**Powered elbow rehabilitation brace, right arm**

**Who needs it**
- A regional health service that buys by tender and lends braces to patients after elbow surgery or a stroke.
- A motor bends and straightens the relaxed arm, at home or on the ward, without a therapist present.

**Motion**
- Elbow: from straight to at least 100°, at selectable speeds from 8 to 20°/s.
- Moves a forearm and hand of 1.5 kg, centred 160 mm from the elbow.
- The forearm can be turned at least 70° each way and the wrist tilted 15° each way, by hand. Both stay where they are set.

**Fit**
- Goes on an arm that can't be threaded through anything; wrists up to 50 mm across.
- The support above the wrist adjusts by at least 35 mm along the forearm.
- Nothing hard between the elbow joint and the trunk.
- Stands out at most 110 mm from the arm's middle plane.
- At most 1.5 kg, battery included, and its weight must not depend on a tight grip round the arm.

**Loads without damage**
- 60 N down at the middle of the forearm support.
- 30 N outward at the hand, at any length setting.
- 6 N m about the elbow.

**Supply and safety**
- One hour of exercise per charge; can't run while connected to the mains.
- Holds its position if power fails, and the patient can then get free.
- One touch stops the motor, even if the software hangs.
- IEC 60601-1; battery to IEC 62133-2.

**Care between patients**
- Used indoors and wiped with a damp cloth.
- Linings that touch the skin come out to be washed.
- The battery can be changed with an ordinary screwdriver.

**Volume and cost**
- 3,000 a year.
- Works cost at most €180, battery included.

## Design

## What the elbow has to carry

The worst position for the drive is a level forearm. The limb needs 1.5 kg × 9.81 × 0.16 m = 2.4 N m. The brace's own forearm side, about 0.3 kg at 0.1 m, adds 0.3 N m. So the motor needs 2.7 N m, plus something for stiff tissue.

The frame has a harder case. A push of 30 N outward at the hand acts 311 mm ahead of the elbow when the forearm is drawn out. That is 9.3 N m trying to tilt the joint sideways, and it sizes most of the metal.

## Choosing the layout

| Question | Taken | Alternative | Why the alternative loses |
|---|---|---|---|
| Elbow joint | One hinge on the outer side | A hinge on each side | The inner one lies between elbow and trunk |
| Drive | Worm gearmotor, motor pointing backward | Planetary gearmotor on the elbow axis | At about 80 mm long, on a plate 49.5 mm out, it reaches some 130 mm; it also needs a brake |
| Wrist support | C-shaped ring, open at one side | Closed ring | The hand must be threaded through it |
| Battery | On the upper arm | On a belt | Its lead must bridge the gap between trunk and arm, where it can snag |

The cost aim favours a catalogue gearmotor over a purpose-built drive. It also favours laser-cut bars, which need no dies at 3,000 a year.

## A drive that holds without power

The gearmotor gives 4.5 N m at 12 V and 1.65 A, so 1.8 N m remains for stiff tissue. The current limit of 2.05 A caps it at about 5.8 N m. It turns at about 45°/s under load, and the controller slows it to 8, 14 or 20°/s. The worm holds the arm when power fails.

The price is a tail that reaches 105 mm behind the elbow, where a chair back can catch it. That stays open: the buyer must be asked which chairs the patients will use, and if their backs come that close, the motor must point up the arm instead. There is no slip clutch either, so the patient gets free by opening the straps.

## One bearing against the sideways push

The forearm hangs from one side, so the bearing must resist tilting. A single row of balls has almost no span to do so. A 17 × 26 × 7 double-row angular contact bearing can: its rows act 13 mm apart, so each takes 9.3 / 0.013 = 720 N. The static rating is 2.1 kN for both rows, or about 1.05 kN each.

A steel hub joins the 8 mm D-shaft, the bearing and the forearm bar. The bearing housing is a bonded slip fit in the upper bar, so its seat keeps its size. A centring ring above the bearing takes the gearbox's boss, which lines up shaft and bearing before the screws are tightened.

A 5 mm pin in an arc slot stops the joint 2.5° past each end of the 110° travel. Two microswitches open 1° earlier.

## Bars: where steel is needed

- **Upper bar.** The push twists its 22 × 4 mm leg with 30 N × 329 mm = 9.9 N m. Beside the 6.2 mm peg hole, with bending added and no help from the shell, the equivalent stress is about 280 MPa with the forearm level, and up to some 290 at other elbow angles. Aluminium 6061 would yield; S355 has 355 MPa.
- **Forearm bar.** The weakest section is at the front shell screw: 30 N × 233 mm over 15.8 × 4 mm gives about 166 MPa. Aluminium 6061-T6, at 240 MPa or more, is enough.
- **Extension bar.** It is 3 mm thick, with a 3.4 mm slot. At the front clamp screw, 30 N × 161 mm over 12.6 × 3 mm gives about 255 MPa. That is above the 240 MPa that 6061 can be counted on for, so it is 7075-T6, which yields at 460 MPa or more.

The slot's ends meet the two clamp screws and limit the adjustment to 40 mm.

## Letting the forearm turn

The rail is a spool with a 56 mm mouth. It turns 80° each way in a guide that covers 126° of arc. Lands on its flanges run in channels in the guide, so the ring can't fall out although it is open. One flange is a separate cheek, because the guide has to go on first.

A set screw presses a shoe and a rubber pad on the rail. About 40 N there should hold 1.2 N m, still to be tested. The hand shell pivots on one steel post with a rubber friction washer, and a tongue between two blocks stops it at 20° each way.

## Materials and processes

| Pieces | Material | Process | What it asks of the shape |
|---|---|---|---|
| Upper bar | S355 steel | Laser, press brake, drilling, tapping | One joggle |
| Forearm and extension bars | 6061-T6, 7075-T6 | Laser, tapping; the forearm bar countersunk | Flat |
| Hub | Free-cutting steel | Turning, milling, broaching | Through bore for the broach |
| Housing, centring ring | 6061-T6 | Turning; the housing's ears milled | Stepped round seats |
| Magnet carrier | Brass | Turning | One chucking |
| Nut plates, drag shoe | DC01 steel | Laser; the nut plates tapped | Flat |
| Pod halves, upper shell, anchors | PA6 | Injection moulding | Draft; side cores for the shell's strap slots |
| Pack case and lid | PA6 V0 | Injection moulding | Screw wells in the pull |
| Forearm and hand shells, guide, rail, cheek | PA6-GF30 | Injection moulding | Slides for slots and cross holes |
| Key panel | Acrylic | Laser | Flat |
| Control board | FR4 | Circuit board assembly | Round, parts on both sides |
| Liners, elbow pad | Fabric-faced EVA | Pressing in a shut mould | Drafted pockets |
| Hand pad, cell pad, light mask | Foam | Die cutting | Flat blank |
| Drag pad | NBR | Die cutting | Flat blank |
| Shoulder pad | Loop-faced laminate | Die cutting | Flat blank |
| Straps, hook tapes and tabs | Webbing, hook tape | Laser cutting, sewing | Flat lengths; the tabs have shaped ends |

Glass-filled nylon goes where plastic carries the hand. The rail's lug sees about 70 MPa across its pivot hole (30 N × 55 mm over 13.8 × 3.2 mm), too much for plain damp PA6. Steel bushes and sleeves keep the preload of the frame screws off the plastic shells.

## Supply, stop and wiring

Three lithium-ion cells give 11.1 V and 2.2 Ah. At full rated motor current plus 60 mA for the board, that is 2.2 / 1.71 = 1.3 h. The pack has no charging socket: its plug comes out of the pod and goes into the charger, so the brace can't run while it charges. Plug and socket are keyed M8 connectors with three contacts. A barrel socket would also take the 5.5 × 2.1 mm plug of a common 12 V adapter, and the brace could then run on the mains. The charger has the same pins as the pod, so it can't be plugged into the pod either.

The pause key has its own touch latch, which cuts the motor supply without the controller. The lead from pack to pod crosses no joint, and no wire reaches the forearm. A sensor on the board reads a magnet on the output shaft. Wires inside the pod have loops that let the cover lift 60 mm.

The main bought parts are the gearmotor, bearing, switches, battery, connectors, strap loop and fasteners.

## Assembly and service

1. Bond the bearing housing into the upper bar; fit hub, circlip and centring ring.
2. Set each switch with the hub turned to its trip, then add the pod base.
3. Slide in the gearmotor, screw it down, fit the magnet and the forearm bar.
4. Close the pod over the board and bond on the panel.
5. Fit the upper shell, thread and sew its strap, then add pack, forearm shell and the finished ring and hand group.
6. Press in the linings, thread the other straps and hang the harness.

Four outside screws open the pack, so the battery is changed in place. The liners, elbow pad and hand pad come off hook-and-loop. At the hand this brings the pad 1.8 mm nearer the skin, but a glued pad could only be wiped or replaced.

## Check against the brief

| Target | Verdict |
|---|---|
| Elbow 100°, 8 to 20°/s | Met: 110°, three speeds |
| 1.5 kg at 160 mm | Met: 2.7 N m needed, 4.5 rated |
| Forearm 70°, wrist 15° each way | Met: 80° and 20° |
| Both stay where set | To be tested |
| Open fit, 50 mm wrist | Met: 56 mm mouth |
| 35 mm adjustment | Met: 40 mm |
| Nothing hard inside the elbow | Met: the forearm trough starts 33 mm ahead |
| 110 mm outward | Met: 98 mm at the panel |
| 1.5 kg | Met: 1.3 kg |
| Weight not held by grip | Met: it hangs from a shoulder harness |
| 60 N on the forearm | Not shown: 4.7 N m at the elbow, or 5.0 with the brace's own weight, is above the gearbox's rated 4.5. It needs the standstill rating or the stronger gearbox called for in the next row but one, and then a test |
| 30 N at the hand | Bars and bearing met by calculation; the plastic pieces in the path, from hand shell to upper shell, to be tested |
| 6 N m at the elbow | To be tested: above the gearbox's rating. Unless its maker rates it at standstill for 6 N m plus the scatter of a slip clutch, a stronger one must go in, at some cost in weight |
| One hour per charge | Met by calculation: 1.3 h |
| No running on the mains | Met: the charger takes the pack's only plug, and no common adapter fits the pod's keyed M8 socket |
| Holds without power, patient gets free | Met: worm; straps open by hand |
| One-touch stop | Provided in hardware; to be tested |
| IEC 60601-1, IEC 62133-2 | To be tested |
| Damp wiping | To be tested: the pod has no seals, and sound slots in its base; the stop pin's arc slot opens into it too. If water gets in, the seam needs a gasket, the sound slots a membrane and the arc slot a pair of rubber lips that the pin parts |
| Washable linings | Met: liners, elbow pad and hand pad come off hook-and-loop |
| Battery change | Met: four screws |
| €180 | Not costed; served by the catalogue gearmotor and laser-cut bars. Parts, moulds and labour must be priced at 3,000 a year before release |

Besides the tail, two weak spots remain. A patient who leans on the brace with several times its rating can damage the gearbox. The arm could then drop, so a slip clutch must yield first, above 6 N m but below what the gears stand. It belongs inside the gearbox, ahead of the output shaft, so that the shaft's magnet still follows the elbow after a slip. And the motor has no temperature sensor, so only the current limit protects it from overheating. A thermal cut-out on the motor must trip the pause key's latch, at a temperature found by a heating test in the closed pod.

None of the changes called for here and in the table is in the model yet: it still has the original gearmotor, and it lacks the slip clutch and the thermal cut-out.

design.py (build123d, millimetres) builds the pieces and their assembly, and ends with product, the parts list, where each made piece names the folder of its shop programs. Its other words: bodies: what moves as one, the first standing still; joins: how the copies of a body hold; joints: a tree, each at 0 in the pose drawn; holds_by: the pair that keeps a setting, or hand, or load; stops: copies that meet at the end of a range; followers: pushed along until they touch; cables: drawn only; order: each copy with the way it comes from, and how far; show: about six seconds of the product at work; stands: false if it is held, hung or bolted down; mounted: what a wall, door or bench holds; in_place: wound, tied or threaded where it sits; carries: the load of its use; yearly: how many are made in a year; spec: the ratings, loads, sizes and flows of such a product; drives: what moves each axis; tools: tool points with their payload. Part 1 of 3:

FILE: design.py
"""Powered elbow rehabilitation brace, right arm: gearmotor pod, two arm shells, wrist ring, hand shell and harness."""

import functools
import math

from build123d import *


# The upper arm hangs along z, the forearm points along +x and the elbow axis runs along y.
# "Out" is the distance from the arm's middle plane toward the pod.
ELBOW_HEIGHT = 56
FLEXED, FULL_FLEXION = 90, 110  # the elbow as worn, and its travel from straight

# Worm gearmotor, type 5840
BOX_L, BOX_W, BOX_H, BOX_END = 58, 40, 27, 20
BOX_FACE = 59.5  # out
BOX_PAD, BOX_BOSS_D, BOX_BOSS_H = 2, 19, 4.5
BOX_HOLES = [(x, y) for x in (11, -29) for y in (14, -14)]  # the motor maker's 40 x 28 pattern of M4
BOX_THREAD = 7
BOX_SEATS, BOX_SEAT_D = [(-14, 4.3), (-14, -4.3)], 6  # the seats of its two gear shafts stand as high as the screws' pads
MOTOR_D, MOTOR_L, MOTOR_AXIS = 31, 60, 18
MOTOR_BACK = BOX_END - BOX_L - MOTOR_L
TAG_SPAN = 9
SHAFT_D, SHAFT_L, SHAFT_FLAT, SHAFT_FLAT_L = 8, 15, 3, 14
SHAFT_BACK, SHAFT_SEAT = 28.5, 1.5  # a seat in its rear end centres the magnet's carrier
MAGNET_D, MAGNET_T, MAGNET_SEAT = 6, 1.5, 6.06  # the magnet lies 1 under the angle sensor
CARRIER_D, CARRIER_BORE, CARRIER_FLOOR, CARRIER_L, CARRIER_SPIGOT_L = 7.7, 4, 1, 2, 1.4  # brass stands it off the steel, which would short its field

# Elbow joint
BAR_T, BAR_GAP, SPACER_L, SPACER_D = 4, 5.35, 8, 8
PLATE_OUT = BOX_FACE - BOX_PAD - SPACER_L  # outer face of the upper bar
PLATE_IN = PLATE_OUT - BAR_T
FORE_OUT = PLATE_IN - BAR_GAP  # outer face of the forearm bar
FORE_IN = FORE_OUT - BAR_T
BEARING_D, BEARING_BORE, BEARING_W = 26, 17, 7  # 3803: its two rows act 13 apart, and bear the forearm's tilting moment
BEARING_SEAT, BEARING_NECK = 25.99, 17.005  # M7 and k5
HOUSING_R, HOUSING_EAR, HOUSING_SPIGOT_D, HOUSING_SPIGOT_L, HOUSING_LIP, LIP_BORE = 15, 4.2, 29, 4.8, 1, 23
HOUSING_NOSE_D = 27.6  # where the spigot stands out of the bar, between the gearbox screws' heads
HOUSING_SEAT = HOUSING_LIP - HOUSING_SPIGOT_L  # from the upper bar's outer face, as the next
HOUSING_STEP = HOUSING_SEAT + BEARING_W - 0.2
BEARING_IN = PLATE_OUT + HOUSING_SEAT
BEARING_TOP = BEARING_IN + BEARING_W
CENTRING_D, CENTRING_RELIEF, CENTRING_BORE, PRESS, LEAD_IN = 26.5, 24.2, BOX_BOSS_D + 0.1, 0.03, 0.3
CENTRING_STEP, CENTRING_L = BOX_FACE - BOX_BOSS_H - BEARING_TOP, BOX_FACE - 0.3 - BEARING_TOP
CENTRING_COLLAR_D, CENTRING_SHOULDER = 21.5, CENTRING_L - BOX_PAD  # only a collar passes the gearbox's shaft seats
HUB_R, HUB_T, HUB_TONGUE = 13.5, 4.2, 9  # the gearbox screws' heads pass its flange with 0.5 to spare
DISC_R, DISC_SHIFT = 21.5, 3.5  # the forearm bar's disc is shifted toward the stop pin, to cover the hub's tongue
HUB_SHOULDER_D, HUB_SPIGOT_D, HUB_SPIGOT_L = 19, 12, 3
HUB_SEAT = BEARING_IN - FORE_OUT
HUB_GROOVE, HUB_GROOVE_D, HUB_GROOVE_W = HUB_SEAT + BEARING_W, 16.2, 1.1  # DIN 471, 17 x 1
HUB_L = HUB_GROOVE + HUB_GROOVE_W + 0.8
HUB_HOLE_R, HUB_HOLE_ANGLES = 11, range(30, 360, 60)
HUB_SINK, SPIGOT_PLAY, SHAFT_PLAY = 4.6, 0.04, 0.02
HUB_TURN = 35
SET_SCREW_Z = HUB_T / 2
PIN_D, PIN_L, PIN_R, PIN_SEAT = 5, 14, 20, 4.97
PIN_STRAIGHT = 180 + HUB_TURN - FLEXED  # the stop pin's angle with the arm straight
PIN_BENT = PIN_STRAIGHT + FULL_FLEXION
STOP_SLOT_W, TRIP, OVERRUN = 5.8, 1.5, 2.5  # so many degrees past each end of the range its switch opens, and the slot stops the pin
SWITCH_L, SWITCH_H, SWITCH_T, SWITCH_PITCH, SWITCH_R = 12.8, 6.5, 5.8, 6.5, 23.3  # D2F-01L
SWITCH_SHIFT, SWITCH_SLOT_W, SWITCH_WASHER = 1.2, 3, 0.3  # each switch swings about its outer screw to its trip, as its operating point scatters by 1 each way at the pin
SWITCH_WINDOW_L, SWITCH_WINDOW_W, SWITCH_WINDOW_R = 15, 15, 4  # the pod's floor passes each switch at any setting
NUT_PLATE_L, NUT_PLATE_W, NUT_PLATE_T = 12, 5, 1.5
LEVER_X, LEVER_Y, LEVER_T = 5.4, 5.2, 0.3
LEVER_FREE, LEVER_TRIP = 14, 6.5  # degrees off the case; the stop comes within the switch's overtravel of 0.55

# Upper bar: motor plate, joggle and leg
PLATE_CORNERS = [(0, 0, 23), (-6, 26, 5), (-34, 17, 5), (-34, -17, 5), (-6, -26, 5)]
LEG_X, LEG_W, LEG_TOP, LEG_OUT = -18, 22, 139, 41
JOGGLE_AT, JOGGLE_ANGLE, JOGGLE_R = 33, 22, 5
LEG_SCREWS = [(-21.5, 128), (-21.5, 105)]
LEG_PEG, PEG_D = (LEG_X, 70), 6
BUSH_D, BUSH_KNURL, BUSH_FLANGE_D, BUSH_FLANGE = 6, 0.05, 10, 1  # each screw draws a steel bush down on the leg, and the bush's flange holds the shell
BASE_SCREWS = [(-30, 0), (-23, 20), (-23, -20)]

# Pod
POD_SEAM = BOX_FACE + MOTOR_AXIS  # out
POD_WALL, POD_FLOOR, POD_DRAFT = 2.2, 2, 1.2
DRUM_R, DRUM_EDGE = 39, 2.3
TAIL_X, TAIL_Y, TAIL_R, TAIL_EDGE = -89, 5.5, 15.5, 10
COVER_H, BASE_H = 20.5, POD_SEAM - PLATE_OUT
BASE_LEAN, BASE_TAPER = 0.36, 0.14  # the drum falls away toward the arm
NECK_X, NECK_W, NECK_FOOT, NECK_TOP, NECK_H, NECK_BLEND = -28.5, 43, 20, 52.5, 10.5, 3
LIP_H = 2
TAIL_SCREWS = [(-64, 18), (-64, -18)]
DRUM_SCREWS = [(4, 33), (4, -33)]
WELL_D, WELL_BOSS_D, SCREW_GRIP, CLEAR_D, PILOT_D, PILOT_BOSS_D = 4.6, 7, 7, 2.5, 1.8, 5.2  # for ST2.2
JACK_X, JACK_D, JACK_FLATS = -38, 8, 6.8
JACK_PINS = [(1.4, 0.8), (-1.4, 0.8), (0, -1.6)]  # M8, keyed: no common adapter fits it
SOUND_SLOTS, SOUND_R, SOUND_L, SOUND_W = (-46, -54, -62, -70), 29.5, 6, 2  # beside the buzzer
PANEL_R, PANEL_T = 35, 1.5
KEYS, KEY_D, KEY_LINE = [(-5, 23), (15, 18), (24, 0), (15, -18), (-5, -23)], 12.5, 0.6
LIGHTS = [(x, y) for y, count in ((8, 4), (0, 4), (-8, 3)) for x in (-10.5, -3, 4.5, 12)[:count]]
LIGHT_D, LIGHT_PIPE_L = 2, 2.2
PAUSE_KEY = 1  # start and pause, of KEYS
MASK_T, TOUCH_D, TOUCH_T = 2, 10, 3  # the panel squeezes the touch pads by a third
BOARD_R, BOARD_T, BOARD_LEDGE = 30, 1.2, 1.2
BOARD_Z = COVER_H - PANEL_T - MASK_T - BOARD_T
BOARD_SCREWS = [(23.8, 12.3), (23.8, -12.3), (-26.8, 0)]
SOCKET_Y, SOCKET_H, SOCKET_PITCH = 24, 9, 2  # Molex CLIK-Mate: 2 ways for the supply, 6 for motor and end switches

# Upper shell: an open cone. Angles count from the outer side toward the front.
CUFF_LOW, CUFF_HIGH = (-10, -3, 50, 41), (-3, 2, 210, 46)  # x, y, z, radius
SHELL_WALL, UPPER_LINER_T = 3, 6
CUFF_MIDDLE, CUFF_BACK = -22, -88
CUFF_EDGE = [(56, 208), (46, 202), (33, 192), (15, 183), (3, 176), (-2, 165), (-1, 145), (5, 98), (10, 80), (20, 70), (37, 62), (46, 56), (56, 52)]  # toward the middle, z
LINER_EDGE = [(56, 213), (43, 206), (28, 196), (12, 187), (0, 179), (-4, 166), (-3, 145), (1, 95), (3, 72), (10, 60), (22, 51), (35, 42), (56, 30)]
SPINE_OUT, SPINE_WALL, SPINE_FADE = 45, 2.6, 28
BEAD_W, BEAD_H = 13, 0.7  # on the spine, from the lower screw down
BUSH_SEAT = SPINE_OUT - BUSH_FLANGE
BAND_ANGLES, BAND_H = (17, 30), 0.3  # a flat raised band down the shell's front
CUFF_SLOTS, CUFF_SLOT_Z, CUFF_SLOT_L, CUFF_SLOT_W = (54, -76), 122, 55, 4.6
RELIEFS, RELIEF_DEPTH = (45, -62), 3  # from these angles outward the liner's back stands off the slots, and the strap runs free
GRIPS, GRIP_Z, GRIP_L, GRIP_W, GRIP_T = (22, -44), 120, 80, 10, 1.8  # hook-and-loop strips hold the liner, which comes out to be washed
ANCHORS = [(48, 168, -11, 4), (-80, 171, 0, 2.5)]  # angle, z, swing, and how far the strap leans in
ANCHOR_W, ANCHOR_TIP, ANCHOR_TOP, ANCHOR_T, ANCHOR_BOSS, ANCHOR_SLOT = 41, 8.5, 41, 2.5, 2, 33
RIVET_D = 4
RIVET_GRIP = SHELL_WALL + ANCHOR_BOSS + ANCHOR_T + 0.2

# Power pack
PACK_AT, PACK_SEAT = (-60, 113), 0.4
PACK_W, PACK_L, PACK_HALF, PACK_WALL, PACK_CORNER = 60, 92, 11.5, 1.6, 4
PACK_MOUNTS = [(0, 40.6), (0, -38)]
PACK_SCREWS = [(x, y) for x in (25.8, -25.8) for y in (41.8, -41.8)]  # they go in from outside, so the battery is changed with the pack in place
BATTERY_W, BATTERY_L, BATTERY_H, BATTERY_FOOT = 55.5, 69, 18.5, -33  # three 18650 cells and their protection board in one sleeve
CELL_PAD_T = 2  # the lid squeezes the pad by a third
LEAD_X, GROMMET_D, LEAD_D = 16, 6, 3
INSERT_D, INSERT_L, INSERT_HOLE = 4, 4, 3.95

# Forearm
FORE_Z = -15  # height of the sleeve and of the ring's centre
FORE_BACK, TROUGH_END, SLEEVE_START, SLEEVE_END = 33, 124, 113, 165
SLIDE_W, SLIDE_T, SLEEVE_W = 16, 3, 21
RAMP, RAMP_WALL = (83, 91), 2.2  # inside, the face steps out over the extension bar's end
TAPER_START, TONGUE_START, SCOOP_R = 93, 100, 20
FACE_LOW, FACE_HIGH = -38, 3.5
FORE_SCREWS = [(43, -23), (77.5, -18)]
SLEEVE_HOLES = [129 + 7 * k for k in range(5)]
CLAMP_SCREWS = SLEEVE_HOLES[1::2]
EXTENSION, SLIDE_SLOT_W = 40, 3.4
CLAMP_SLEEVE_D, FORE_SLEEVE_D, SLEEVE_FLANGE = 5, 6, 1  # steel sleeves keep the screws' preload off the plastic
TROUGH_WALL, TROUGH_ROOT, LINER_T = 3, 1.5, 5
TROUGH_BACK = [(-46, -35.2, 0), (6.5, 3.5, 40), (47.4, 32, 0)]  # the wall's middle line: y, z, radius
TROUGH_FRONT = [(-48, -24.2, 0), (3, -3, 37), (47.4, 32, 0)]
FORE_SLOTS = [(65, -43, -4.2, 52, 3.6), (71, 46, 21, 44, 4.4)]  # outer and inner side: x, y, z, length, width
FOAM_DRAFT, COIN_D = 1.5, 13  # hook-and-loop coins hold the elbow pad and the forearm liner on the bar
ELBOW_COINS, LINER_COINS = [(-14.8, -10.4), (22, -20)], [(60, FORE_Z), (104, FORE_Z)]
SKIRT_T, SKIRT_PLAY, SKIRT_GAP, ELBOW_PAD_END, ELBOW_PAD_EDGE = 3.2, 0.2, 3, 31.3, 2.5  # the elbow pad's skirt runs close under the motor plate and keeps fingers and skin out
STRAP_BAR_T = 4.4  # the bar over the outer slot is thicker under its strap, as the drive pulls on it

# Wrist ring, about its own axis; +x points out
RING_X = 186
GUIDE_R, GUIDE_W, GUIDE_ARC, GUIDE_WALL = 46, 23, 63, 2.2
FLANGE_EDGE, GUIDE_EDGE, GUIDE_HOLE_D = 1.2, 0.9, 4.4
GUIDE_END_HOLES = (55, -55)  # degrees each way from the middle hole, in line with it
RAIL_R, FLANGE_T, BARREL_R, MOUTH_R, MOUTH_FLARE, MOUTH_EDGE = 40, 3, 35, 28, 3, 0.6
BARREL_EDGE = 1  # the barrel's two ends are rounded, as the wrist goes in between them
LAND_R, LAND_H, RING_PLAY, RING_DRAFT = 37.6, 3, 0.3, 0.6
HORN_X, HORN_Y, HORN_R = -25, 28.5, 8
FLANGE_Z = GUIDE_W / 2 + RING_PLAY
ROTATION = 80
STOP_ARC, STOP_R, STOP_W = 42, 42.8, 5  # a peg on each horn runs into the guide and meets a wall there
RAIL_SCREWS, RAIL_POCKETS = [(31.6, 0), (31.6, 90), (31.6, -90)], [(3.6, 43.5), (46.5, 86.4), (93.6, 112)]  # radius and angle; from and to
SOCKET_END, KEY_NOTCH_R = 6, 1.5  # the guide is moulded over the extension bar's notched end
DRAG_AT, DRAG_SCREW_L = -2, 6  # a set screw in the guide's hole presses a shoe and its rubber pad on the rail, and is set with a key
DRAG_W, DRAG_L, DRAG_T, DRAG_OUT, SHOE_T = 10, 12.5, 3, 37.1, 1.5  # NBR of 40 Shore A, squeezed by 11% once the ring's play is taken up: 40 N, which holds 1.2 N m
LUG_OUT, LUG_T, LUG_R, LUG_DROP, LUG_L = 36, 3.2, 9.5, 3, 15
PIVOT_X, PIVOT_Z = RING_X + FLANGE_Z + FLANGE_T + LUG_L, FORE_Z - LUG_DROP
WRIST_SWING, FRICTION_GAP = 20, 0.8
PIVOT_D, PIVOT_L, PIVOT_THREAD = 5, 7.5, 6  # binding post M4: it ends short of the lug's face, so its screw sets the friction

# Hand shell
HAND_NECK_OUT, HAND_NECK_T = LUG_OUT - LUG_T - FRICTION_GAP, 4
HEEL_L, HEEL_HALF = 14, 3  # behind the lug, the neck ends in a tongue that swings between two blocks on the rail
BLOCK_H, BLOCK_FOOT, BLOCK_IN = 7, 12, 28.7
HAND_NECK_NEAR, HAND_NECK_FAR = HAND_NECK_T / 2 - HAND_NECK_OUT, -36.7
HAND_NECK_LINE = [(PIVOT_X - 20, HAND_NECK_NEAR, 0), (PIVOT_X + 16, HAND_NECK_NEAR - 6, -6), (PIVOT_X + 27, HAND_NECK_FAR + 6, 6), (PIVOT_X + 43, HAND_NECK_FAR, 0)]  # its crank: x, y, radius
NECK_RIBS, NECK_RIB_Z, NECK_RIB_L, NECK_RIB_W, NECK_RIB_H = (28, 31), -7.2, 11, 2, 0.5  # across the neck, past its crank; from the pivot
HAND_X, HAND_L, HAND_PITCH, HAND_WALL, HAND_PAD_T = 271, 50, 6, 2.6, 3
HAND_GRIP_W = 25  # a hook-and-loop strip holds the hand pad, which comes out to be washed; it passes the neck's end
HAND_LINE = [(-14, -35.6, 0), (-28, -25.5, -9.5), (-26, -21, -11.5), (12, -50, -53), (39, 6.5, 0)]  # y, z, radius
HAND_SLOTS, HAND_STRAP_X = [(26, 4.7, 1), (-24, -35.2, -1)], 3  # y, z and the side that each is open to

# Straps and harness
STRAP_T, HOOK_T, ARM_STRAP_W, HAND_STRAP_W, WEBBING_W = 1.5, 1, 38, 20, 25
PLY, HOOK_PLY = STRAP_T + 0.2, STRAP_T + HOOK_T  # from one run of a strap to the next: bare, and with hook tape between
WRAP, CUFF_WRAP = 2.4, 2.8  # a strap's middle line round the edge of a slot
UPPER_STRAP_Z, FORE_STRAP_X = 116, 71
PAD_T, BINDING_W, BINDING_T, PAD_STATIONS = 3, 5, 0.6, 120
# The shoulder pad's flat pattern, from chest to back
PAD_LOW = [(171, 48), (152, 18), (118, 0), (81, -11), (46, -27), (11, -43), (-15, -47), (-57, -43), (-110, -35), (-172, -18), (-245, 4), (-291, 22), (-311, 52)]
PAD_HIGH = [(165, 72), (136, 78), (98, 73), (38, 54), (-11, 39), (-50, 34), (-74, 26), (-96, 21), (-120, 29), (-150, 43), (-201, 65), (-250, 80), (-280, 82), (-304, 76)]
PAD_BENDS = [(36, 16, 21, 240), (-27, 173, 74, 34), (-87, 187, 57, 20), (-158, 172, 25, 320)]  # as worn: where each begins, its heading, angle and radius
CHEST_DROP, CHEST_LAP, LOOP_AT, LOOP_SPAN, CHEST_RUN = 9, 12, 30, 11, 74
CHEST_TAIL, CHEST_HOOK_L = 94, 45  # the free end runs on along the back, and lets the loop out from 915 to 1275
HANGER_END, HANGER_RETURN = 61, 28
TAB_L, TAB_LAP, TAB_STEP, TAB_BEND = 31, 7, 4.5, 2  # a hook tab is stitched on its strap's end, steps down and grips with the rest

ROOT = (Align.CENTER, Align.CENTER, Align.MIN)
HANG = (Align.CENTER, Align.CENTER, Align.MAX)


def tan(degrees):
    return math.tan(math.radians(degrees))


def polar(radius, degrees):
    return radius * math.cos(math.radians(degrees)), radius * math.sin(math.radians(degrees))


def course(posts):
    """A band's heading from each post (x, y, radius) to the next. It turns left round a positive radius; 0 is an end."""
    return [math.atan2(b[1] - a[1], b[0] - a[0]) + math.asin((a[2] - b[2]) / math.dist(a[:2], b[:2])) for a, b in zip(posts, posts[1:])]


def turns(posts):
    """How far the band turns round each inner post, in radians."""
    ways = course(posts)
    return [(b - a) % math.tau if post[2] > 0 else -((a - b) % math.tau) for post, a, b in zip(posts[1:], ways, ways[1:])]


def track(posts, aside=0):
    """The lines and arcs that run so far to the right of the band's middle."""
    def spot(post, way):
        return Vector(post[0] + (post[2] + aside) * math.sin(way), post[1] - (post[2] + aside) * math.cos(way))

    edges = []
    for a, b, way, turn in zip(posts, posts[1:], course(posts), [*turns(posts), 0]):
        edges.append(Edge.make_line(spot(a, way), spot(b, way)))
        if turn:
            edges.append(Edge.make_three_point_arc(*(spot(b, way + turn * part) for part in (0, 0.5, 1))))
    return edges


def band(posts, thick, aside=0):
    """The section of a strap, wall or bent bar."""
    left, right = track(posts, aside - thick / 2), track(posts, aside + thick / 2)
    ends = [Edge.make_line(left[0] @ 0, right[0] @ 0), Edge.make_line(left[-1] @ 1, right[-1] @ 1)]
    return Face(Wire([*left, ends[1], *right, ends[0]]))


def belt(circles):
    """The outline of a belt round circles (x, y, radius), listed anticlockwise."""
    return Face(Wire(track([*circles, *circles[:2]])[:-1]))


def sector(inner, outer, first, last):
    with BuildSketch() as flat:
        with BuildLine():
            ThreePointArc(*(polar(outer, a) for a in (first, (first + last) / 2, last)))
            Line(polar(outer, last), polar(inner, last))
            ThreePointArc(*(polar(inner, a) for a in (last, (first + last) / 2, first)))
            Line(polar(inner, first), polar(outer, first))
        make_face()
    return flat.face()


def wedge(inner, outer, first, last, start, end):
    """A drafted sector of a ring, of these sizes at z = start."""
    less = abs(end - start) * tan(RING_DRAFT)
    turn = math.degrees(less / inner)
    faces = [Pos(0, 0, start) * sector(inner, outer, first, last), Pos(0, 0, end) * sector(inner + less, outer - less, first + turn, last - turn)]
    return Solid.make_loft([face.outer_wire() for face in faces], ruled=True)


def peg(d, start, end, draft=0.6):
    """A drafted boss or core pin along z, d across at its start."""
    way = Plane((0, 0, start), z_dir=(0, 0, end - start))
    return Solid.make_cone(d / 2, d / 2 - abs(end - start) * tan(draft), abs(end - start), way)


def blade(plane, length, width, shank):
    """A strap slot in a wall, as the tapered side core that forms it."""
    with BuildPart() as core:
        with BuildSketch(plane.offset(7)) as root:
            SlotOverall(length, width + 0.25)
        extrude(amount=-12.5, taper=1)
        extrude(root.sketch, amount=shank)
    return core.part


def strap(posts, width, thick=STRAP_T):
    with BuildPart() as cloth:
        extrude(band(posts, thick), amount=width / 2, both=True)
    return cloth.part


# Elbow drive. Its pieces lie with z pointing out and y up the arm.

def switch_seat(angle, way):
    """An end switch faces the stop pin, which comes to it turning clockwise (way -1) or anticlockwise (1)."""
    along, rise = polar(1, LEVER_TRIP)
    ahead = LEVER_Y + ((PIN_D + LEVER_T) / 2 + (SWITCH_R + LEVER_X - PIN_R) * rise) / along
    face_down = Pos(0, 0, SWITCH_T) * Rot(180, 0, 0) if way > 0 else Location()
    return Rot(0, 0, angle + way * TRIP) * Pos(SWITCH_R, way * ahead, 0) * face_down


SWITCH_SEATS = [switch_seat(PIN_STRAIGHT, -1), switch_seat(PIN_BENT, 1)]
SWITCH_ANGLES = [PIN_STRAIGHT - TRIP, PIN_BENT + TRIP]
SWITCH_SCREWS = [tuple((seat * Pos(x, 0, 0)).position)[:2] for seat in SWITCH_SEATS for x in (-SWITCH_PITCH / 2, SWITCH_PITCH / 2)]
JOGGLE = PLATE_OUT - LEG_OUT
JOGGLE_MID = JOGGLE_R + BAR_T / 2
JOGGLE_LEAD = JOGGLE_MID * tan(JOGGLE_ANGLE / 2)
JOGGLE_LINE = [(-40, BAR_T / 2, 0), (JOGGLE_AT - JOGGLE_LEAD, BAR_T / 2 - JOGGLE_MID, -JOGGLE_MID),
               (JOGGLE_AT + JOGGLE / tan(JOGGLE_ANGLE) + JOGGLE_LEAD, BAR_T / 2 - JOGGLE + JOGGLE_MID, JOGGLE_MID), (LEG_TOP + 1, BAR_T / 2 - JOGGLE, 0)]


def upper_bar_outline(stretch=0):
    """Motor plate and leg, with the slots for stop pin and end switches; the flat blank is longer by the joggle's stretch."""
    spare = math.degrees((STOP_SLOT_W - PIN_D) / 2 / PIN_R) - OVERRUN
    with BuildSketch() as flat:
        add(belt(PLATE_CORNERS))
        with Locations((LEG_X, (LEG_TOP + stretch) / 2)):
            RectangleRounded(LEG_W, LEG_TOP + stretch, 5)
        fillet(flat.vertices().filter_by(lambda v: 20 < v.Y < 35 and abs(abs(v.X - LEG_X) - LEG_W / 2) < 0.01), 2)
        with BuildLine(mode=Mode.PRIVATE) as path:
            CenterArc((0, 0), PIN_R, PIN_STRAIGHT + spare, FULL_FLEXION - 2 * spare)
        SlotArc(path.edge(), STOP_SLOT_W, mode=Mode.SUBTRACT)
        with Locations(*[Location(place, angle + 90) for place, angle in zip(SWITCH_SCREWS[::2], SWITCH_ANGLES)]):
            SlotCenterToCenter(2 * SWITCH_SHIFT, SWITCH_SLOT_W, mode=Mode.SUBTRACT)
    return flat.face()


def make_upper_bar():
    with BuildPart() as bar:
        extrude(upper_bar_outline(), amount=20, both=True)
        extrude(Plane.YZ * band(JOGGLE_LINE, BAR_T), amount=50, both=True, mode=Mode.INTERSECT)
        Hole(HOUSING_SPIGOT_D / 2)
        with Locations(*BOX_HOLES):
            Hole(2.25)
        with Locations(*SWITCH_SCREWS[1::2]):
            Hole(1.1)
        with Locations(*BASE_SCREWS):
            Hole(1.5)
        with Locations(Plane.XY.offset(-JOGGLE)), Locations(*LEG_SCREWS), Locations(Rot(180, 0, 0)):
            CounterSinkHole(1.7, 3.4, counter_sink_angle=90)
        with Locations(LEG_PEG):
            Hole(PEG_D / 2 + 0.1)
    return bar.part


def nut_plate_outline():
    with BuildSketch() as flat:
        RectangleRounded(NUT_PLATE_L, NUT_PLATE_W, 1)
    return flat.face()


def make_nut_plate():
    """Takes both screws of an end switch, so that the switch can be set and tightened from the arm's side."""
    with BuildPart() as plate:
        extrude(nut_plate_outline(), amount=NUT_PLATE_T)
        with GridLocations(SWITCH_PITCH, 0, 2, 1):
            Hole(1)
    return plate.part


def housing_outline(play=0):
    return belt([(0, 0, HOUSING_R + play), *[(x, y, HOUSING_EAR + play) for x, y in BOX_HOLES[1::-1]]])


def make_bearing_housing():
    """Its spigot is a bonded slip fit in the upper bar, so that the seat keeps its size; its two ears are the gearbox's front spacers, and are clamped by those screws."""
    spigot, nose, seat, bore, foot = (HOUSING_SPIGOT_D - SPIGOT_PLAY) / 2, HOUSING_NOSE_D / 2, BEARING_SEAT / 2, CENTRING_D / 2, -HOUSING_SPIGOT_L
    with BuildPart() as housing:
        extrude(housing_outline(), amount=SPACER_L, dir=(0, 0, 1))
        with BuildSketch(Plane.XZ):
            Polygon((0, foot), (nose, foot), (nose, -BAR_T), (spigot - LEAD_IN, -BAR_T), (spigot, LEAD_IN - BAR_T), (spigot, 0), (0, 0), align=None)
        revolve(axis=Axis.Z)
        with BuildSketch(Plane.XZ):
            Polygon((0, foot), (LIP_BORE / 2, foot), (LIP_BORE / 2, HOUSING_SEAT), (seat, HOUSING_SEAT), (seat, HOUSING_STEP - LEAD_IN), (bore, HOUSING_STEP),
                    (bore, SPACER_L - LEAD_IN), (bore + LEAD_IN, SPACER_L), (0, SPACER_L), align=None)
        revolve(axis=Axis.Z, mode=Mode.SUBTRACT)
        with Locations(*BOX_HOLES[:2]):
            Hole(2.25)
    return housing.part


def make_centring_ring():
    """Pressed down onto the bearing's outer ring; its bore takes the gearbox's boss."""
    outer, collar, bore = (CENTRING_D + PRESS) / 2, CENTRING_COLLAR_D / 2, CENTRING_BORE / 2
    return turned((CENTRING_RELIEF / 2, 0), (outer - LEAD_IN, 0), (outer, LEAD_IN), (outer, CENTRING_SHOULDER), (collar, CENTRING_SHOULDER), (collar, CENTRING_L),
                  (bore + LEAD_IN, CENTRING_L), (bore, CENTRING_L - LEAD_IN), (bore, CENTRING_STEP), (CENTRING_RELIEF / 2, CENTRING_STEP))


def make_magnet_carrier():
    """Its spigot is bonded into the shaft's rear end, and the magnet into its cup."""
    spigot, outer, cup, bore = (MAGNET_SEAT - SPIGOT_PLAY) / 2, CARRIER_D / 2, MAGNET_SEAT / 2, CARRIER_BORE / 2
    return turned((bore, -CARRIER_SPIGOT_L), (spigot - LEAD_IN, -CARRIER_SPIGOT_L), (spigot, LEAD_IN - CARRIER_SPIGOT_L), (spigot, 0), (outer, 0), (outer, CARRIER_L),
                  (cup + LEAD_IN, CARRIER_L), (cup, CARRIER_L - LEAD_IN), (cup, CARRIER_FLOOR), (bore, CARRIER_FLOOR))


HUB_HOLES = [polar(HUB_HOLE_R, angle) for angle in HUB_HOLE_ANGLES]


def hub_outline():
    with BuildSketch() as flat:
        Circle(HUB_R)
        with Locations((-PIN_R / 2, 0)):
            SlotCenterToCenter(PIN_R, HUB_TONGUE)
        fillet(flat.vertices().filter_by(lambda v: abs(math.hypot(v.X, v.Y) - HUB_R) < 0.01 and abs(abs(v.Y) - HUB_TONGUE / 2) < 0.01), 3)
    return flat.face()


def shaft_outline(play=0):
    """The gearmotor's 8 mm D-shaft."""
    with BuildSketch() as flat:
        Circle(SHAFT_D / 2 + play)
        with Locations((SHAFT_FLAT + play, 0)):
            Rectangle(SHAFT_D, SHAFT_D, align=(Align.MIN, Align.CENTER), mode=Mode.SUBTRACT)
    return flat.face()


def make_hub():
    neck, spigot, groove = BEARING_NECK / 2, (HUB_SPIGOT_D - SPIGOT_PLAY) / 2, HUB_GROOVE_D / 2
    with BuildPart() as hub:
        with BuildSketch(Plane.XZ):
            Polygon((0, -HUB_SPIGOT_L), (spigot - 0.5, -HUB_SPIGOT_L), (spigot, 0.5 - HUB_SPIGOT_L), (spigot, 0), (HUB_SHOULDER_D / 2, 0), (HUB_SHOULDER_D / 2, HUB_SEAT),
                    (neck, HUB_SEAT), (neck, HUB_GROOVE), (groove, HUB_GROOVE), (groove, HUB_GROOVE + HUB_GROOVE_W), (neck, HUB_GROOVE + HUB_GROOVE_W),
                    (neck, HUB_L - 0.4), (neck - 0.4, HUB_L), (HUB_SINK, HUB_L), (0, HUB_L - HUB_SINK), align=None)  # the countersink clears the end of the shaft's flat
        revolve(axis=Axis.Z)
        extrude(hub_outline(), amount=HUB_T)
        extrude(shaft_outline(SHAFT_PLAY), amount=HUB_L, both=True, mode=Mode.SUBTRACT)
        with Locations(*HUB_HOLES):
            Hole(1.5)
        with Locations((-PIN_R, 0)):
            Hole(PIN_SEAT / 2)
        with Locations(Plane.YZ * Pos(0, SET_SCREW_Z)):
            Cylinder(1.5, HUB_R, align=ROOT, mode=Mode.SUBTRACT)
    return hub.part


FORE_HUB_HOLES = [polar(HUB_HOLE_R, angle + HUB_TURN) for angle in HUB_HOLE_ANGLES]


def forearm_bar_outline():
    top, bottom, end = FORE_Z + SLIDE_W / 2, FORE_Z - SLIDE_W / 2, SLEEVE_END - 2
    with BuildSketch() as flat:
        add(belt([(*polar(DISC_SHIFT, 180 + HUB_TURN), DISC_R), (28, -23, 10)]))
        Polygon((10, top), (28, -32.9), (SLEEVE_START - 5, bottom), (end, bottom), (end, top), align=None)
        fillet(flat.vertices().group_by(Axis.X)[-1], 2)
        fillet(flat.vertices().filter_by_position(Axis.Y, top - 0.01, top + 0.01).sort_by(Axis.X)[0], 6)
    return flat.face()


def make_forearm_bar():
    with BuildPart() as bar:
        extrude(forearm_bar_outline(), amount=BAR_T, dir=(0, 0, 1))
        Hole(HUB_SPIGOT_D / 2)
        with Locations(*FORE_HUB_HOLES), Locations(Rot(180, 0, 0)):
            CounterSinkHole(1.7, 3.4, counter_sink_angle=90)
        with Locations(*FORE_SCREWS):
            Hole(2)
        with Locations(*[(x, FORE_Z) for x in SLEEVE_HOLES]):
            Hole(1.5)
    return bar.part


def elbow_pad_room():
    """The room for the forearm bar in the elbow pad, and for its coins."""
    with BuildPart() as room:
        with BuildSketch():
            add(forearm_bar_outline())
            offset(amount=SKIRT_PLAY)
        extrude(amount=BAR_T + BAR_GAP, taper=-FOAM_DRAFT)
        with Locations(*ELBOW_COINS):
            add(peg(COIN_D + 0.6, 0, -GRIP_T, FOAM_DRAFT))
    return room.part


def make_elbow_pad():
    """A foam cap over the bar's disc and its screws; its skirt fills the corner behind the forearm shell."""
    rim = BAR_T + BAR_GAP - SKIRT_GAP
    with BuildPart() as pad:
        with BuildSketch(Plane.XY.offset(rim)):
            add(forearm_bar_outline())
            offset(amount=SKIRT_PLAY + SKIRT_T)
            split(bisect_by=Plane.YZ.offset(ELBOW_PAD_END), keep=Keep.BOTTOM)
        extrude(amount=-rim - LINER_T, taper=FOAM_DRAFT)
        fillet(pad.edges().group_by(Axis.Z)[0].filter_by(lambda edge: edge.center().X < ELBOW_PAD_END - 1), ELBOW_PAD_EDGE)
        add(elbow_pad_room(), mode=Mode.SUBTRACT)
    return pad.part


SLOT_FRONT = CLAMP_SCREWS[1] - (SLIDE_SLOT_W - 3) / 2 - RING_X
SLOT_BACK = CLAMP_SCREWS[0] + (SLIDE_SLOT_W - 3) / 2 - EXTENSION - RING_X


def extension_outline():
    """The slot's ends on the two clamp screws limit the length."""
    back = SLOT_BACK - 4.5
    with BuildSketch() as flat:
        with Locations(((back + SOCKET_END) / 2, 0)):
            RectangleRounded(SOCKET_END - back, SLIDE_W, 1.5)
        with Locations(((SLOT_BACK + SLOT_FRONT) / 2, 0)):
            SlotCenterToCenter(SLOT_FRONT - SLOT_BACK, SLIDE_SLOT_W, mode=Mode.SUBTRACT)
        with GridLocations(0, SLIDE_W, 1, 2):
            Circle(KEY_NOTCH_R, mode=Mode.SUBTRACT)
    return flat.face()


def make_extension_bar():
    with BuildPart() as bar:
        extrude(extension_outline(), amount=SLIDE_T, dir=(0, 0, 1))
        with Locations((DRAG_AT, 0)):
            Hole(1.5)
    return bar.part


# Pod. Both halves have z = 0 at the seam.

def neck_outline(inset):
    with BuildSketch() as flat:
        with Locations((NECK_X, (NECK_FOOT + NECK_TOP) / 2)):
            RectangleRounded(NECK_W - 2 * inset, NECK_TOP - NECK_FOOT - 2 * inset, 3.5 - inset)
    return flat.face()


def tail_corners(inset):
    return [(TAIL_X, way * TAIL_Y, TAIL_R - inset) for way in (1, -1)]


def seam_outline(inset):
    with BuildSketch() as flat:
        add(belt([(0, 0, DRUM_R - inset), *tail_corners(inset)]))
        add(neck_outline(inset))
    return flat.face()


@functools.cache
def pod_form(wall, way):
    """The outer body of the cover (way 1) or the base (-1) or, with a wall, the room in it."""
    high, neck_high, edge, lean, taper = (COVER_H - wall, NECK_H - wall, DRUM_EDGE, 0, 0) if way > 0 else (*[BASE_H - min(wall, POD_FLOOR)] * 2, 0, BASE_LEAN, BASE_TAPER)
    levels = []
    for turn in range(0, 81, 10):
        (along, rise), (last, top) = polar(1, turn), polar(1, 80)
        z, pinch = high * rise / top, (1 - along) / (1 - last)
        inset = wall + z * tan(POD_DRAFT)
        levels.append(Pos(0, 0, way * z) * belt([(-lean * z, 0, DRUM_R - inset - edge * pinch - taper * z), *tail_corners(inset + (TAIL_EDGE - wall) * pinch)]))
    with BuildPart() as form:
        loft(levels)
        with BuildPart() as neck:
            extrude(neck_outline(wall), amount=way * neck_high, taper=POD_DRAFT)
            if way > 0:
                fillet(neck.edges().group_by(Axis.Z)[-1], 0.8)
        if not wall:  # the neck blends into drum and tail
            roots = [(NECK_X - NECK_W / 2, 29, way * NECK_H / 2), (NECK_X + NECK_W / 2, DRUM_R - 1, way * NECK_H / 2)]
            fillet([form.edges().sort_by_distance(root)[0] for root in roots], NECK_BLEND)
    return form.part


def motor_room():
    return Solid.make_cylinder(MOTOR_D / 2 + 0.3, MOTOR_L, Plane.YZ.offset(MOTOR_BACK))


def jack_notch():
    """The seat of the power socket, whose flats keep it from turning."""
    with BuildPart() as notch:
        with BuildSketch(Plane.XZ.offset(5 - NECK_TOP)), Locations((JACK_X, 0)):
            Circle(JACK_D / 2 + 0.1)
            Rectangle(JACK_FLATS + 0.2, 2 * JACK_D, mode=Mode.INTERSECT)
        extrude(amount=-10)
    return notch.part


def make_pod_cover():
    recess, ledge = BOARD_R + 0.15, BOARD_Z - POD_FLOOR
    with BuildPart() as room:
        add(pod_form(POD_WALL, 1))
        add(peg(2 * (PANEL_R + POD_WALL), COVER_H, COVER_H - PANEL_T - POD_FLOOR), mode=Mode.SUBTRACT)
        add(peg(2 * (recess + POD_FLOOR), COVER_H, ledge), mode=Mode.SUBTRACT)
        with Locations(*BOARD_SCREWS):
            add(peg(PILOT_BOSS_D, BOARD_Z, BOARD_Z - 6.4), mode=Mode.SUBTRACT)
        with Locations(*TAIL_SCREWS):
            add(peg(WELL_BOSS_D + 0.4, COVER_H, -1), mode=Mode.SUBTRACT)
        with Locations(*[(x, y * 1.02) for x, y in DRUM_SCREWS]):
            add(peg(WELL_BOSS_D + 0.4, COVER_H, -1), mode=Mode.SUBTRACT)
        add(motor_room() & Solid.make_box(12, 40, 20, Plane((TAIL_SCREWS[0][0] - 6, -20, 0))))
    with BuildPart() as cover:
        add(pod_form(0, 1))
        add(room.part, mode=Mode.SUBTRACT)
        with BuildSketch():  # the rebate for the base's lip
            add(seam_outline(POD_WALL / 2 - 0.05))
            with Locations(*TAIL_SCREWS, *DRUM_SCREWS):
                Circle(WELL_BOSS_D / 2 + 1.5, mode=Mode.SUBTRACT)
        extrude(amount=LIP_H + 0.2, mode=Mode.SUBTRACT)
        add(peg(2 * PANEL_R + 0.3, COVER_H, COVER_H - PANEL_T), mode=Mode.SUBTRACT)
        add(peg(2 * recess + 0.1, COVER_H, BOARD_Z), mode=Mode.SUBTRACT)
        with BuildSketch(Plane.XY.offset(ledge)):  # the opening for the board's parts
            Circle(BOARD_R - BOARD_LEDGE)
            for x, y in BOARD_SCREWS:
                with Locations((x * 1.08, y * 1.08)):
                    SlotCenterToCenter(0.16 * math.hypot(x, y), PILOT_BOSS_D + 0.2, rotation=math.degrees(math.atan2(y, x)), mode=Mode.SUBTRACT)
        extrude(amount=POD_FLOOR, mode=Mode.SUBTRACT)
        with Locations(*BOARD_SCREWS):
            add(peg(PILOT_D, BOARD_Z, BOARD_Z - 6.4), mode=Mode.SUBTRACT)
        with Locations(*TAIL_SCREWS):
            add(peg(WELL_D + 0.2, COVER_H, SCREW_GRIP), mode=Mode.SUBTRACT)
            Hole(CLEAR_D / 2)
        with Locations(*DRUM_SCREWS):
            add(peg(PILOT_D, 0, 17), mode=Mode.SUBTRACT)
        add(jack_notch(), mode=Mode.SUBTRACT)
    return cover.part

def make_pod_base():
    with BuildPart() as room:
        add(pod_form(POD_WALL, -1))
        with Locations(*TAIL_SCREWS):
            add(peg(PILOT_BOSS_D + 0.5, -BASE_H, 1), mode=Mode.SUBTRACT)
        with Locations(*DRUM_SCREWS):
            add(peg(WELL_BOSS_D + 1, -BASE_H, 1), mode=Mode.SUBTRACT)
        add(motor_room() & Solid.make_box(12, 40, 20, Plane((TAIL_SCREWS[0][0] - 6, -20, -20))))
    with BuildPart() as base:
        add(pod_form(0, -1))
        add(room.part, mode=Mode.SUBTRACT)
        with BuildSketch():  # the lip that laps into the cover
            add(seam_outline(POD_WALL / 2 + 0.1))
            add(seam_outline(POD_WALL - 0.1), mode=Mode.SUBTRACT)
            with Locations(*TAIL_SCREWS, *DRUM_SCREWS):
                Circle(WELL_BOSS_D / 2 + 3.5, mode=Mode.SUBTRACT)
            with Locations((JACK_X, NECK_TOP)):
                Rectangle(JACK_D + 3, JACK_D, mode=Mode.SUBTRACT)
        extrude(amount=LIP_H)
        with BuildSketch(Plane.XY.offset(-BASE_H)):  # the floor is located on the bearing housing, and is open round stop pin, switches and spacers
            add(housing_outline(0.12))
            add(sector(HOUSING_R - 1, PIN_R + 3.6, PIN_STRAIGHT - 30, PIN_BENT + 30))
            with Locations(*[Location(tuple((seat * Pos(0, 0.8, 0)).position)[:2], angle) for seat, angle in zip(SWITCH_SEATS, SWITCH_ANGLES)]):
                RectangleRounded(SWITCH_WINDOW_L, SWITCH_WINDOW_W, SWITCH_WINDOW_R)
            with Locations(*BOX_HOLES[2:]):
                Circle(SPACER_D / 2 + 0.2)
        extrude(amount=POD_FLOOR, mode=Mode.SUBTRACT)
        with Locations(*BASE_SCREWS):
            Hole(1.7)
        with BuildSketch(Plane.XY.offset(-8)), Locations(*[Location(polar(SOUND_R, angle), angle) for angle in SOUND_SLOTS]):
            SlotOverall(SOUND_L, SOUND_W + 0.3)
        extrude(amount=8 - BASE_H, taper=0.6, mode=Mode.SUBTRACT)
        with Locations(*TAIL_SCREWS):
            add(peg(PILOT_D, 0, -15), mode=Mode.SUBTRACT)
        with Locations(*DRUM_SCREWS):
            add(peg(WELL_D + 0.3, -BASE_H, -SCREW_GRIP), mode=Mode.SUBTRACT)
            Hole(CLEAR_D / 2)
        add(jack_notch(), mode=Mode.SUBTRACT)
    return base.part


def make_key_panel():
    with BuildPart() as panel:
        Cylinder(PANEL_R, PANEL_T, align=ROOT)
        with BuildSketch(Plane.XY.offset(PANEL_T)):  # a groove round each touch key guides the finger
            with Locations(*KEYS):
                Circle((KEY_D + KEY_LINE) / 2)
                Circle((KEY_D - KEY_LINE) / 2, mode=Mode.SUBTRACT)
        extrude(amount=-0.3, mode=Mode.SUBTRACT)
        with Locations(*LIGHTS):
            Hole(LIGHT_D / 2)
    return panel.part


def light_mask_outline():
    with BuildSketch() as flat:
        Circle(BOARD_R)
        with Locations(*LIGHTS):
            Circle(2, mode=Mode.SUBTRACT)
        for spots, d in ((KEYS, TOUCH_D + 0.2), (BOARD_SCREWS, 4.8)):  # notches, open to the rim
            for x, y in spots:
                with Locations(Location((x, y), math.degrees(math.atan2(y, x)))), Locations((5, 0)):
                    SlotCenterToCenter(10, d, mode=Mode.SUBTRACT)
    return flat.face()


def make_light_mask():
    with BuildPart() as mask:
        extrude(light_mask_outline(), amount=MASK_T, dir=(0, 0, 1))
    return mask.part


def make_control_board():
    with BuildPart() as board:
        Cylinder(BOARD_R, BOARD_T, align=ROOT)
        with Locations(*BOARD_SCREWS):
            Hole(1.2)
    return board.part


# Upper shell and what it carries

def cuff_circle(z):
    part = (z - CUFF_LOW[2]) / (CUFF_HIGH[2] - CUFF_LOW[2])
    return [a + (b - a) * part for a, b in zip(CUFF_LOW, CUFF_HIGH)]


def cuff_point(angle, z, off=0):
    x, y, _, radius = cuff_circle(z)
    return Vector(x, y, z) + Vector(polar(radius + off, angle - 90))


def on_cuff(angle, z):
    """A place on the upper shell's outside: z square to it, y up along it."""
    along, up = Vector(polar(1, angle)), cuff_point(angle, z + 1) - cuff_point(angle, z)
    normal = along.cross(up).normalized()
    return Location(Plane(cuff_point(angle, z), x_dir=up.cross(normal), z_dir=normal))


@functools.cache
def cuff_cone(off):
    rings = [Wire.make_circle(radius + off, Plane((x, y, z), x_dir=(0, 1, 0))) for x, y, z, radius in map(cuff_circle, (20, 225))]
    return Solid.make_loft(rings, ruled=True)


def behind_cuff(spare=0):
    """All that lies past the shell's back edge."""
    low, high = cuff_point(CUFF_BACK, 50), cuff_point(CUFF_BACK, 210)
    with BuildPart() as behind:
        with Locations(Plane((0, low.Y - spare, low.Z), x_dir=(1, 0, 0), z_dir=(0, high.Z - low.Z, low.Y - high.Y))):
            Box(300, 600, 200, align=ROOT)
    return behind.part


def cuff_trim(edge):
    """All that lies within a shell's or liner's edge."""
    with BuildPart() as trim:
        with BuildSketch(Plane((0, 0, 0), x_dir=polar(1, CUFF_MIDDLE - 90), z_dir=polar(1, CUFF_MIDDLE + 180))):
            with BuildLine():
                Spline(*edge)
                Line(edge[-1], edge[0])
            make_face()
        extrude(amount=70, both=True)
        add(behind_cuff(), mode=Mode.SUBTRACT)
    return trim.part


def spine(grow, out):
    """The ridge over the upper bar or, with little growth, the channel in it; it fades out above the bar."""
    levels = []
    for z, sunk in ((20, 0), (LEG_TOP + 0.5 + grow, 0), (LEG_TOP + SPINE_FADE + grow, 11)):
        back, front = LEG_X - LEG_W / 2 - grow, LEG_X + LEG_W / 2 + grow
        with BuildSketch() as level:
            Polygon((back, sunk - out), (front, sunk - out), (front + 0.6, -15), (back - 0.6, -15), align=None)
            fillet(level.vertices().group_by(Axis.Y)[0], 1.3 * grow)
        levels.append(Pos(0, 0, z) * level.face())
    with BuildPart() as ridge:
        loft(levels, ruled=True)
    return ridge.part


def pack_seat():
    """A flat under the pack, with sides that lean toward the mould's pull."""
    seat = on_cuff(*PACK_AT)
    faces = [seat * Pos(x, 0, z) * Face.make_rect(w, length) for x, z, w, length in ((0, PACK_SEAT, 12, PACK_L), (-3.5, -4.6, 25, PACK_L + 8))]
    return Solid.make_loft([face.outer_wire() for face in faces], ruled=True)


@functools.cache
def cuff_outside():
    with BuildPart() as outside:
        with BuildSketch(Plane.XZ):  # the raised band
            low, high = ([cuff_point(angle, z) for angle in BAND_ANGLES] for z in (22, 223))
            Polygon(*[(point.X, point.Z) for point in (*low, *high[::-1])], align=None)
        extrude(amount=60)
        add(cuff_cone(BAND_H), mode=Mode.INTERSECT)
        add(cuff_cone(0))
        add(spine(SPINE_WALL, SPINE_OUT))
        with BuildSketch(Plane.XZ.offset(SPINE_OUT)):  # the bead
            x, z = LEG_SCREWS[1]
            SlotCenterPoint((x, (z + 30) / 2), (x, z), BEAD_W)
        extrude(amount=BEAD_H, taper=45)
        add(pack_seat())
    return outside.part


def cuff_slot(angle, shank=1):
    at = cuff_point(angle, CUFF_SLOT_Z, -SHELL_WALL / 2)
    up = cuff_point(angle, CUFF_SLOT_Z + 1, -SHELL_WALL / 2) - at
    return blade(Plane(at, x_dir=(0, up.Y, up.Z), z_dir=(angle, 0, 0)), CUFF_SLOT_L, CUFF_SLOT_W, shank)


def cuff_holes():
    """The holes that are drilled after moulding: where the drill enters, diameter and countersink."""
    return [*[(on_cuff(*PACK_AT) * Pos(x, y, -SHELL_WALL), 3.4, 6.8) for x, y in PACK_MOUNTS],
            *[(Location(Plane((x, -SPINE_OUT - BEAD_H, z), z_dir=(0, 1, 0))), BUSH_D, 0) for x, z in LEG_SCREWS],
            *[(on_cuff(angle, z) * Pos(0, 0, -SHELL_WALL), RIVET_D + 0.1, 0) for angle, z, *_ in ANCHORS]]


@functools.cache
def upper_shell_moulding():
    with BuildPart() as shell:
        add(cuff_outside())
        add(cuff_cone(-SHELL_WALL), mode=Mode.SUBTRACT)
        add(spine(0.2, LEG_OUT), mode=Mode.SUBTRACT)
        add(cuff_trim(CUFF_EDGE), mode=Mode.INTERSECT)
        with Locations(Plane.XZ * Pos(LEG_PEG)):  # takes the bar's moment off the screws
            add(peg(PEG_D, LEG_OUT + 0.5, LEG_OUT - 3.5))
            add(peg(3, LEG_OUT - 3.5, LEG_OUT + 0.8), mode=Mode.SUBTRACT)
        with Locations(Plane.XZ), Locations(*LEG_SCREWS):  # the bushes' flanges lie flush
            add(peg(BUSH_FLANGE_D + 0.25, SPINE_OUT + 1, BUSH_SEAT, 1), mode=Mode.SUBTRACT)
        for angle in CUFF_SLOTS:
            add(cuff_slot(angle), mode=Mode.SUBTRACT)
    return shell.part


def make_upper_shell():
    with BuildPart() as shell:
        add(upper_shell_moulding())
        for place, d, sink in cuff_holes():
            with Locations(place * Pos(0, 0, -0.5)):
                Cylinder(d / 2, 6, align=ROOT, mode=Mode.SUBTRACT)
                if sink:
                    Cone(sink / 2 + 0.5, 0, sink / 2 + 0.5, align=ROOT, mode=Mode.SUBTRACT)
    return shell.part


def liner_patch(angles, z, length, depth, draft=FOAM_DRAFT):
    """So deep a patch on the upper liner's back, between two angles; its walls lie along the mould's pull."""
    low, high = ([cuff_point(angle, z + way * length / 2, -SHELL_WALL) for angle in angles] for way in (-1, 1))
    with BuildPart() as patch:
        with BuildSketch(Plane.XZ):
            Polygon(*[(point.X, point.Z) for point in (*low, *high[::-1])], align=None)
        extrude(amount=60, taper=-draft)
        add(cuff_cone(-SHELL_WALL - depth), mode=Mode.SUBTRACT)
    return patch.part


def grip_angles(angle):
    half = math.degrees(GRIP_W / 2 / (cuff_circle(GRIP_Z)[3] - SHELL_WALL))
    return angle - half, angle + half


def liner_recesses(more=0):
    """The reliefs behind the strap slots, and the pockets of the hook-and-loop strips."""
    reliefs = [liner_patch(sorted((angle, math.copysign(90, angle))), CUFF_SLOT_Z, CUFF_SLOT_L, RELIEF_DEPTH + more) for angle in RELIEFS]
    return reliefs + [liner_patch(grip_angles(angle), GRIP_Z, GRIP_L, GRIP_T + more) for angle in GRIPS]


def make_grip_strip(angle):
    with BuildPart() as strip:
        add(liner_patch(grip_angles(angle), GRIP_Z, GRIP_L, GRIP_T, 0))
        add(cuff_cone(-SHELL_WALL), mode=Mode.INTERSECT)
    return strip.part


def make_upper_liner():
    floor = LEG_OUT - BAR_T - 0.4
    with BuildPart() as liner:
        add(cuff_cone(-SHELL_WALL))
        with BuildPart(mode=Mode.SUBTRACT):
            add(cuff_cone(-SHELL_WALL - UPPER_LINER_T))
            split(bisect_by=Plane.XZ.offset(floor - 3.5), keep=Keep.BOTTOM)
        with BuildSketch(Plane.XZ.offset(floor)):  # room for the bar
            with Locations((LEG_X, LEG_TOP / 2)):
                RectangleRounded(LEG_W + 2, LEG_TOP + 2, 4)
        extrude(amount=10, taper=-5, mode=Mode.SUBTRACT)
        add(cuff_trim(LINER_EDGE), mode=Mode.INTERSECT)
        add(liner_recesses(), mode=Mode.SUBTRACT)
    return liner.part


def make_anchor():
    half = ANCHOR_W / 2
    with BuildPart() as anchor:
        with BuildSketch(Plane.XY.offset(ANCHOR_BOSS)) as shield:
            with BuildLine():
                ThreePointArc((-6.5, -5.5), (0, -ANCHOR_TIP), (6.5, -5.5))
                for way in (1, -1):
                    ThreePointArc((6.5 * way, -5.5), (16.5 * way, 12), (half * way, ANCHOR_TOP - 3))
                ThreePointArc((half, ANCHOR_TOP - 3), (0, ANCHOR_TOP), (-half, ANCHOR_TOP - 3))
            make_face()
            fillet(shield.vertices().filter_by_position(Axis.Y, 30, 40), 5)
            with Locations((0, ANCHOR_SLOT)):
                SlotOverall(WEBBING_W + 4, 3.6, mode=Mode.SUBTRACT)
        extrude(amount=ANCHOR_T)
        fillet(anchor.faces().sort_by(Axis.Z)[-1].outer_wire().edges(), 1)
        add(peg(10, ANCHOR_BOSS, 0, 10))
        Hole(RIVET_D / 2 + 0.05)
    return anchor.part


def pack_form(wall):
    """Half of the pack's body or its room, from the seam at z = 0 downward."""
    with BuildPart() as form:
        with BuildSketch():
            RectangleRounded(PACK_W - 2 * wall, PACK_L - 2 * wall, PACK_CORNER - wall)
        extrude(amount=wall - PACK_HALF, taper=1)
        fillet(form.edges().group_by(Axis.Z)[0], 2.4 - wall)
    return form.part


def pack_notch(way):
    return Solid.make_cylinder(GROMMET_D / 2 + 0.1, 6, Plane((way * LEAD_X, -PACK_L / 2 - 3, 0), z_dir=(0, 1, 0)))


def make_pack_case():
    floor = PACK_WALL - PACK_HALF
    with BuildPart() as case:
        add(pack_form(0))
        add(pack_form(PACK_WALL), mode=Mode.SUBTRACT)
        with Locations(*PACK_SCREWS):
            add(peg(PILOT_BOSS_D + 1, floor, 0))
            add(peg(PILOT_D, 0, floor), mode=Mode.SUBTRACT)
        with Locations(*PACK_MOUNTS):
            add(peg(2 * INSERT_D, floor - 0.5, floor + 6))
            with Locations((0, 0, -PACK_HALF)):
                Cylinder(INSERT_HOLE / 2, INSERT_L + 2, align=ROOT, mode=Mode.SUBTRACT)
        with BuildSketch(Plane.XY.offset(floor - 0.5)):  # ribs that the battery stands on
            with Locations(*[(x * (PACK_W / 2 - 4), BATTERY_FOOT - 1) for x in (1, -1)]):
                Rectangle(6, 1.6)
        extrude(amount=9, taper=0.6)
        with BuildSketch():  # the lip that laps into the lid
            RectangleRounded(PACK_W - PACK_WALL - 0.1, PACK_L - PACK_WALL - 0.1, PACK_CORNER - 0.8)
            RectangleRounded(PACK_W - 2 * PACK_WALL + 0.04, PACK_L - 2 * PACK_WALL + 0.04, PACK_CORNER - PACK_WALL, mode=Mode.SUBTRACT)
            Rectangle(PACK_W, PACK_L - 24, mode=Mode.INTERSECT)
        extrude(amount=1.5)
        add(pack_notch(1), mode=Mode.SUBTRACT)
    return case.part


def make_pack_lid():
    with BuildPart() as lid:
        add(pack_form(0))
        add(pack_form(PACK_WALL), mode=Mode.SUBTRACT)
        Box(PACK_W - PACK_WALL + 0.1, PACK_L - 23, 1.7, align=HANG, mode=Mode.SUBTRACT)
        with Locations(*PACK_SCREWS):
            add(peg(WELL_BOSS_D + 0.2, PACK_WALL - PACK_HALF, 0))
            add(peg(WELL_D + 0.1, -PACK_HALF, -SCREW_GRIP), mode=Mode.SUBTRACT)
            Hole(CLEAR_D / 2)
        add(pack_notch(-1), mode=Mode.SUBTRACT)
    return lid.part


def cell_pad_outline():
    with BuildSketch() as flat:
        RectangleRounded(48, 40, 2)
    return flat.face()


def make_cell_pad():
    with BuildPart() as pad:
        extrude(cell_pad_outline(), amount=CELL_PAD_T)
    return pad.part


# Forearm shell

def trough_line(x, back=TROUGH_BACK, front=TROUGH_FRONT):
    part = (x - FORE_BACK) / (TROUGH_END - FORE_BACK)
    return [tuple(u + (v - u) * part for u, v in zip(a, b)) for a, b in zip(back, front)]


def face_side(inset, lean=0):
    """All that lies on the arm's side of the flat outer face, or of its inside."""
    back, front = FORE_OUT + SHELL_WALL - inset, FORE_OUT + SLIDE_T + SHELL_WALL - inset
    ramp = [(RAMP[1], -front)] if inset else [(RAMP[1], -FORE_OUT - SLIDE_T - RAMP_WALL), (SLEEVE_START, -front)]
    with BuildPart() as side:
        with BuildSketch(Plane.XY.offset(FORE_Z - 18)):
            Polygon((0, -back), (RAMP[0], -back), *ramp, (200, -front), (200, 80), (0, 80), align=None)
        extrude(amount=90, dir=(0, -tan(lean), 1), both=True)
    return side.part


def fore_slot(k, shank=1):
    x, y, z, length, width = FORE_SLOTS[k]
    return blade(Plane((x, y, z), x_dir=(1, 0, 0), z_dir=(0, y, 0)), length, width, shank)


def trough_trim(back, front, top):
    with BuildPart() as trim:
        with BuildSketch(Plane.XZ) as edge:
            Polygon((back - 0.2, -50), (front + 0.5, -50), (front - 0.5, top - 24), (front - 18, top), (back + 1.2, top), align=None)
            fillet(edge.vertices().filter_by_position(Axis.Y, -20, top + 1), 10)
        extrude(amount=60, both=True)
    return trim.part


def sleeve_hole(x):
    return CLAMP_SLEEVE_D + 0.2 if x in CLAMP_SCREWS else 3.4


def scoop():
    """The web in which the trough's front edge sweeps into the sleeve."""
    with BuildPart() as web:
        loft([Plane.YZ.offset(x) * band(trough_line(x), TROUGH_WALL) for x in (FORE_BACK - 1, SLEEVE_END - 1)], ruled=True)
        with BuildSketch(Plane.XY.offset(FORE_Z - SLIDE_W / 2 - 1)):
            edge = TROUGH_END + 0.5
            Polygon((edge - 3, -50), (SLEEVE_END, -50), (SLEEVE_END, -FORE_IN), (edge + SCOOP_R, -FORE_IN), (edge + SCOOP_R, SCOOP_R - FORE_IN), (edge - 3, SCOOP_R - FORE_IN), align=None)
            with Locations((edge + SCOOP_R - 0.5, SCOOP_R - FORE_IN - 0.3)):
                Circle(SCOOP_R, mode=Mode.SUBTRACT)
        extrude(amount=-20, mode=Mode.INTERSECT)
    return web.part
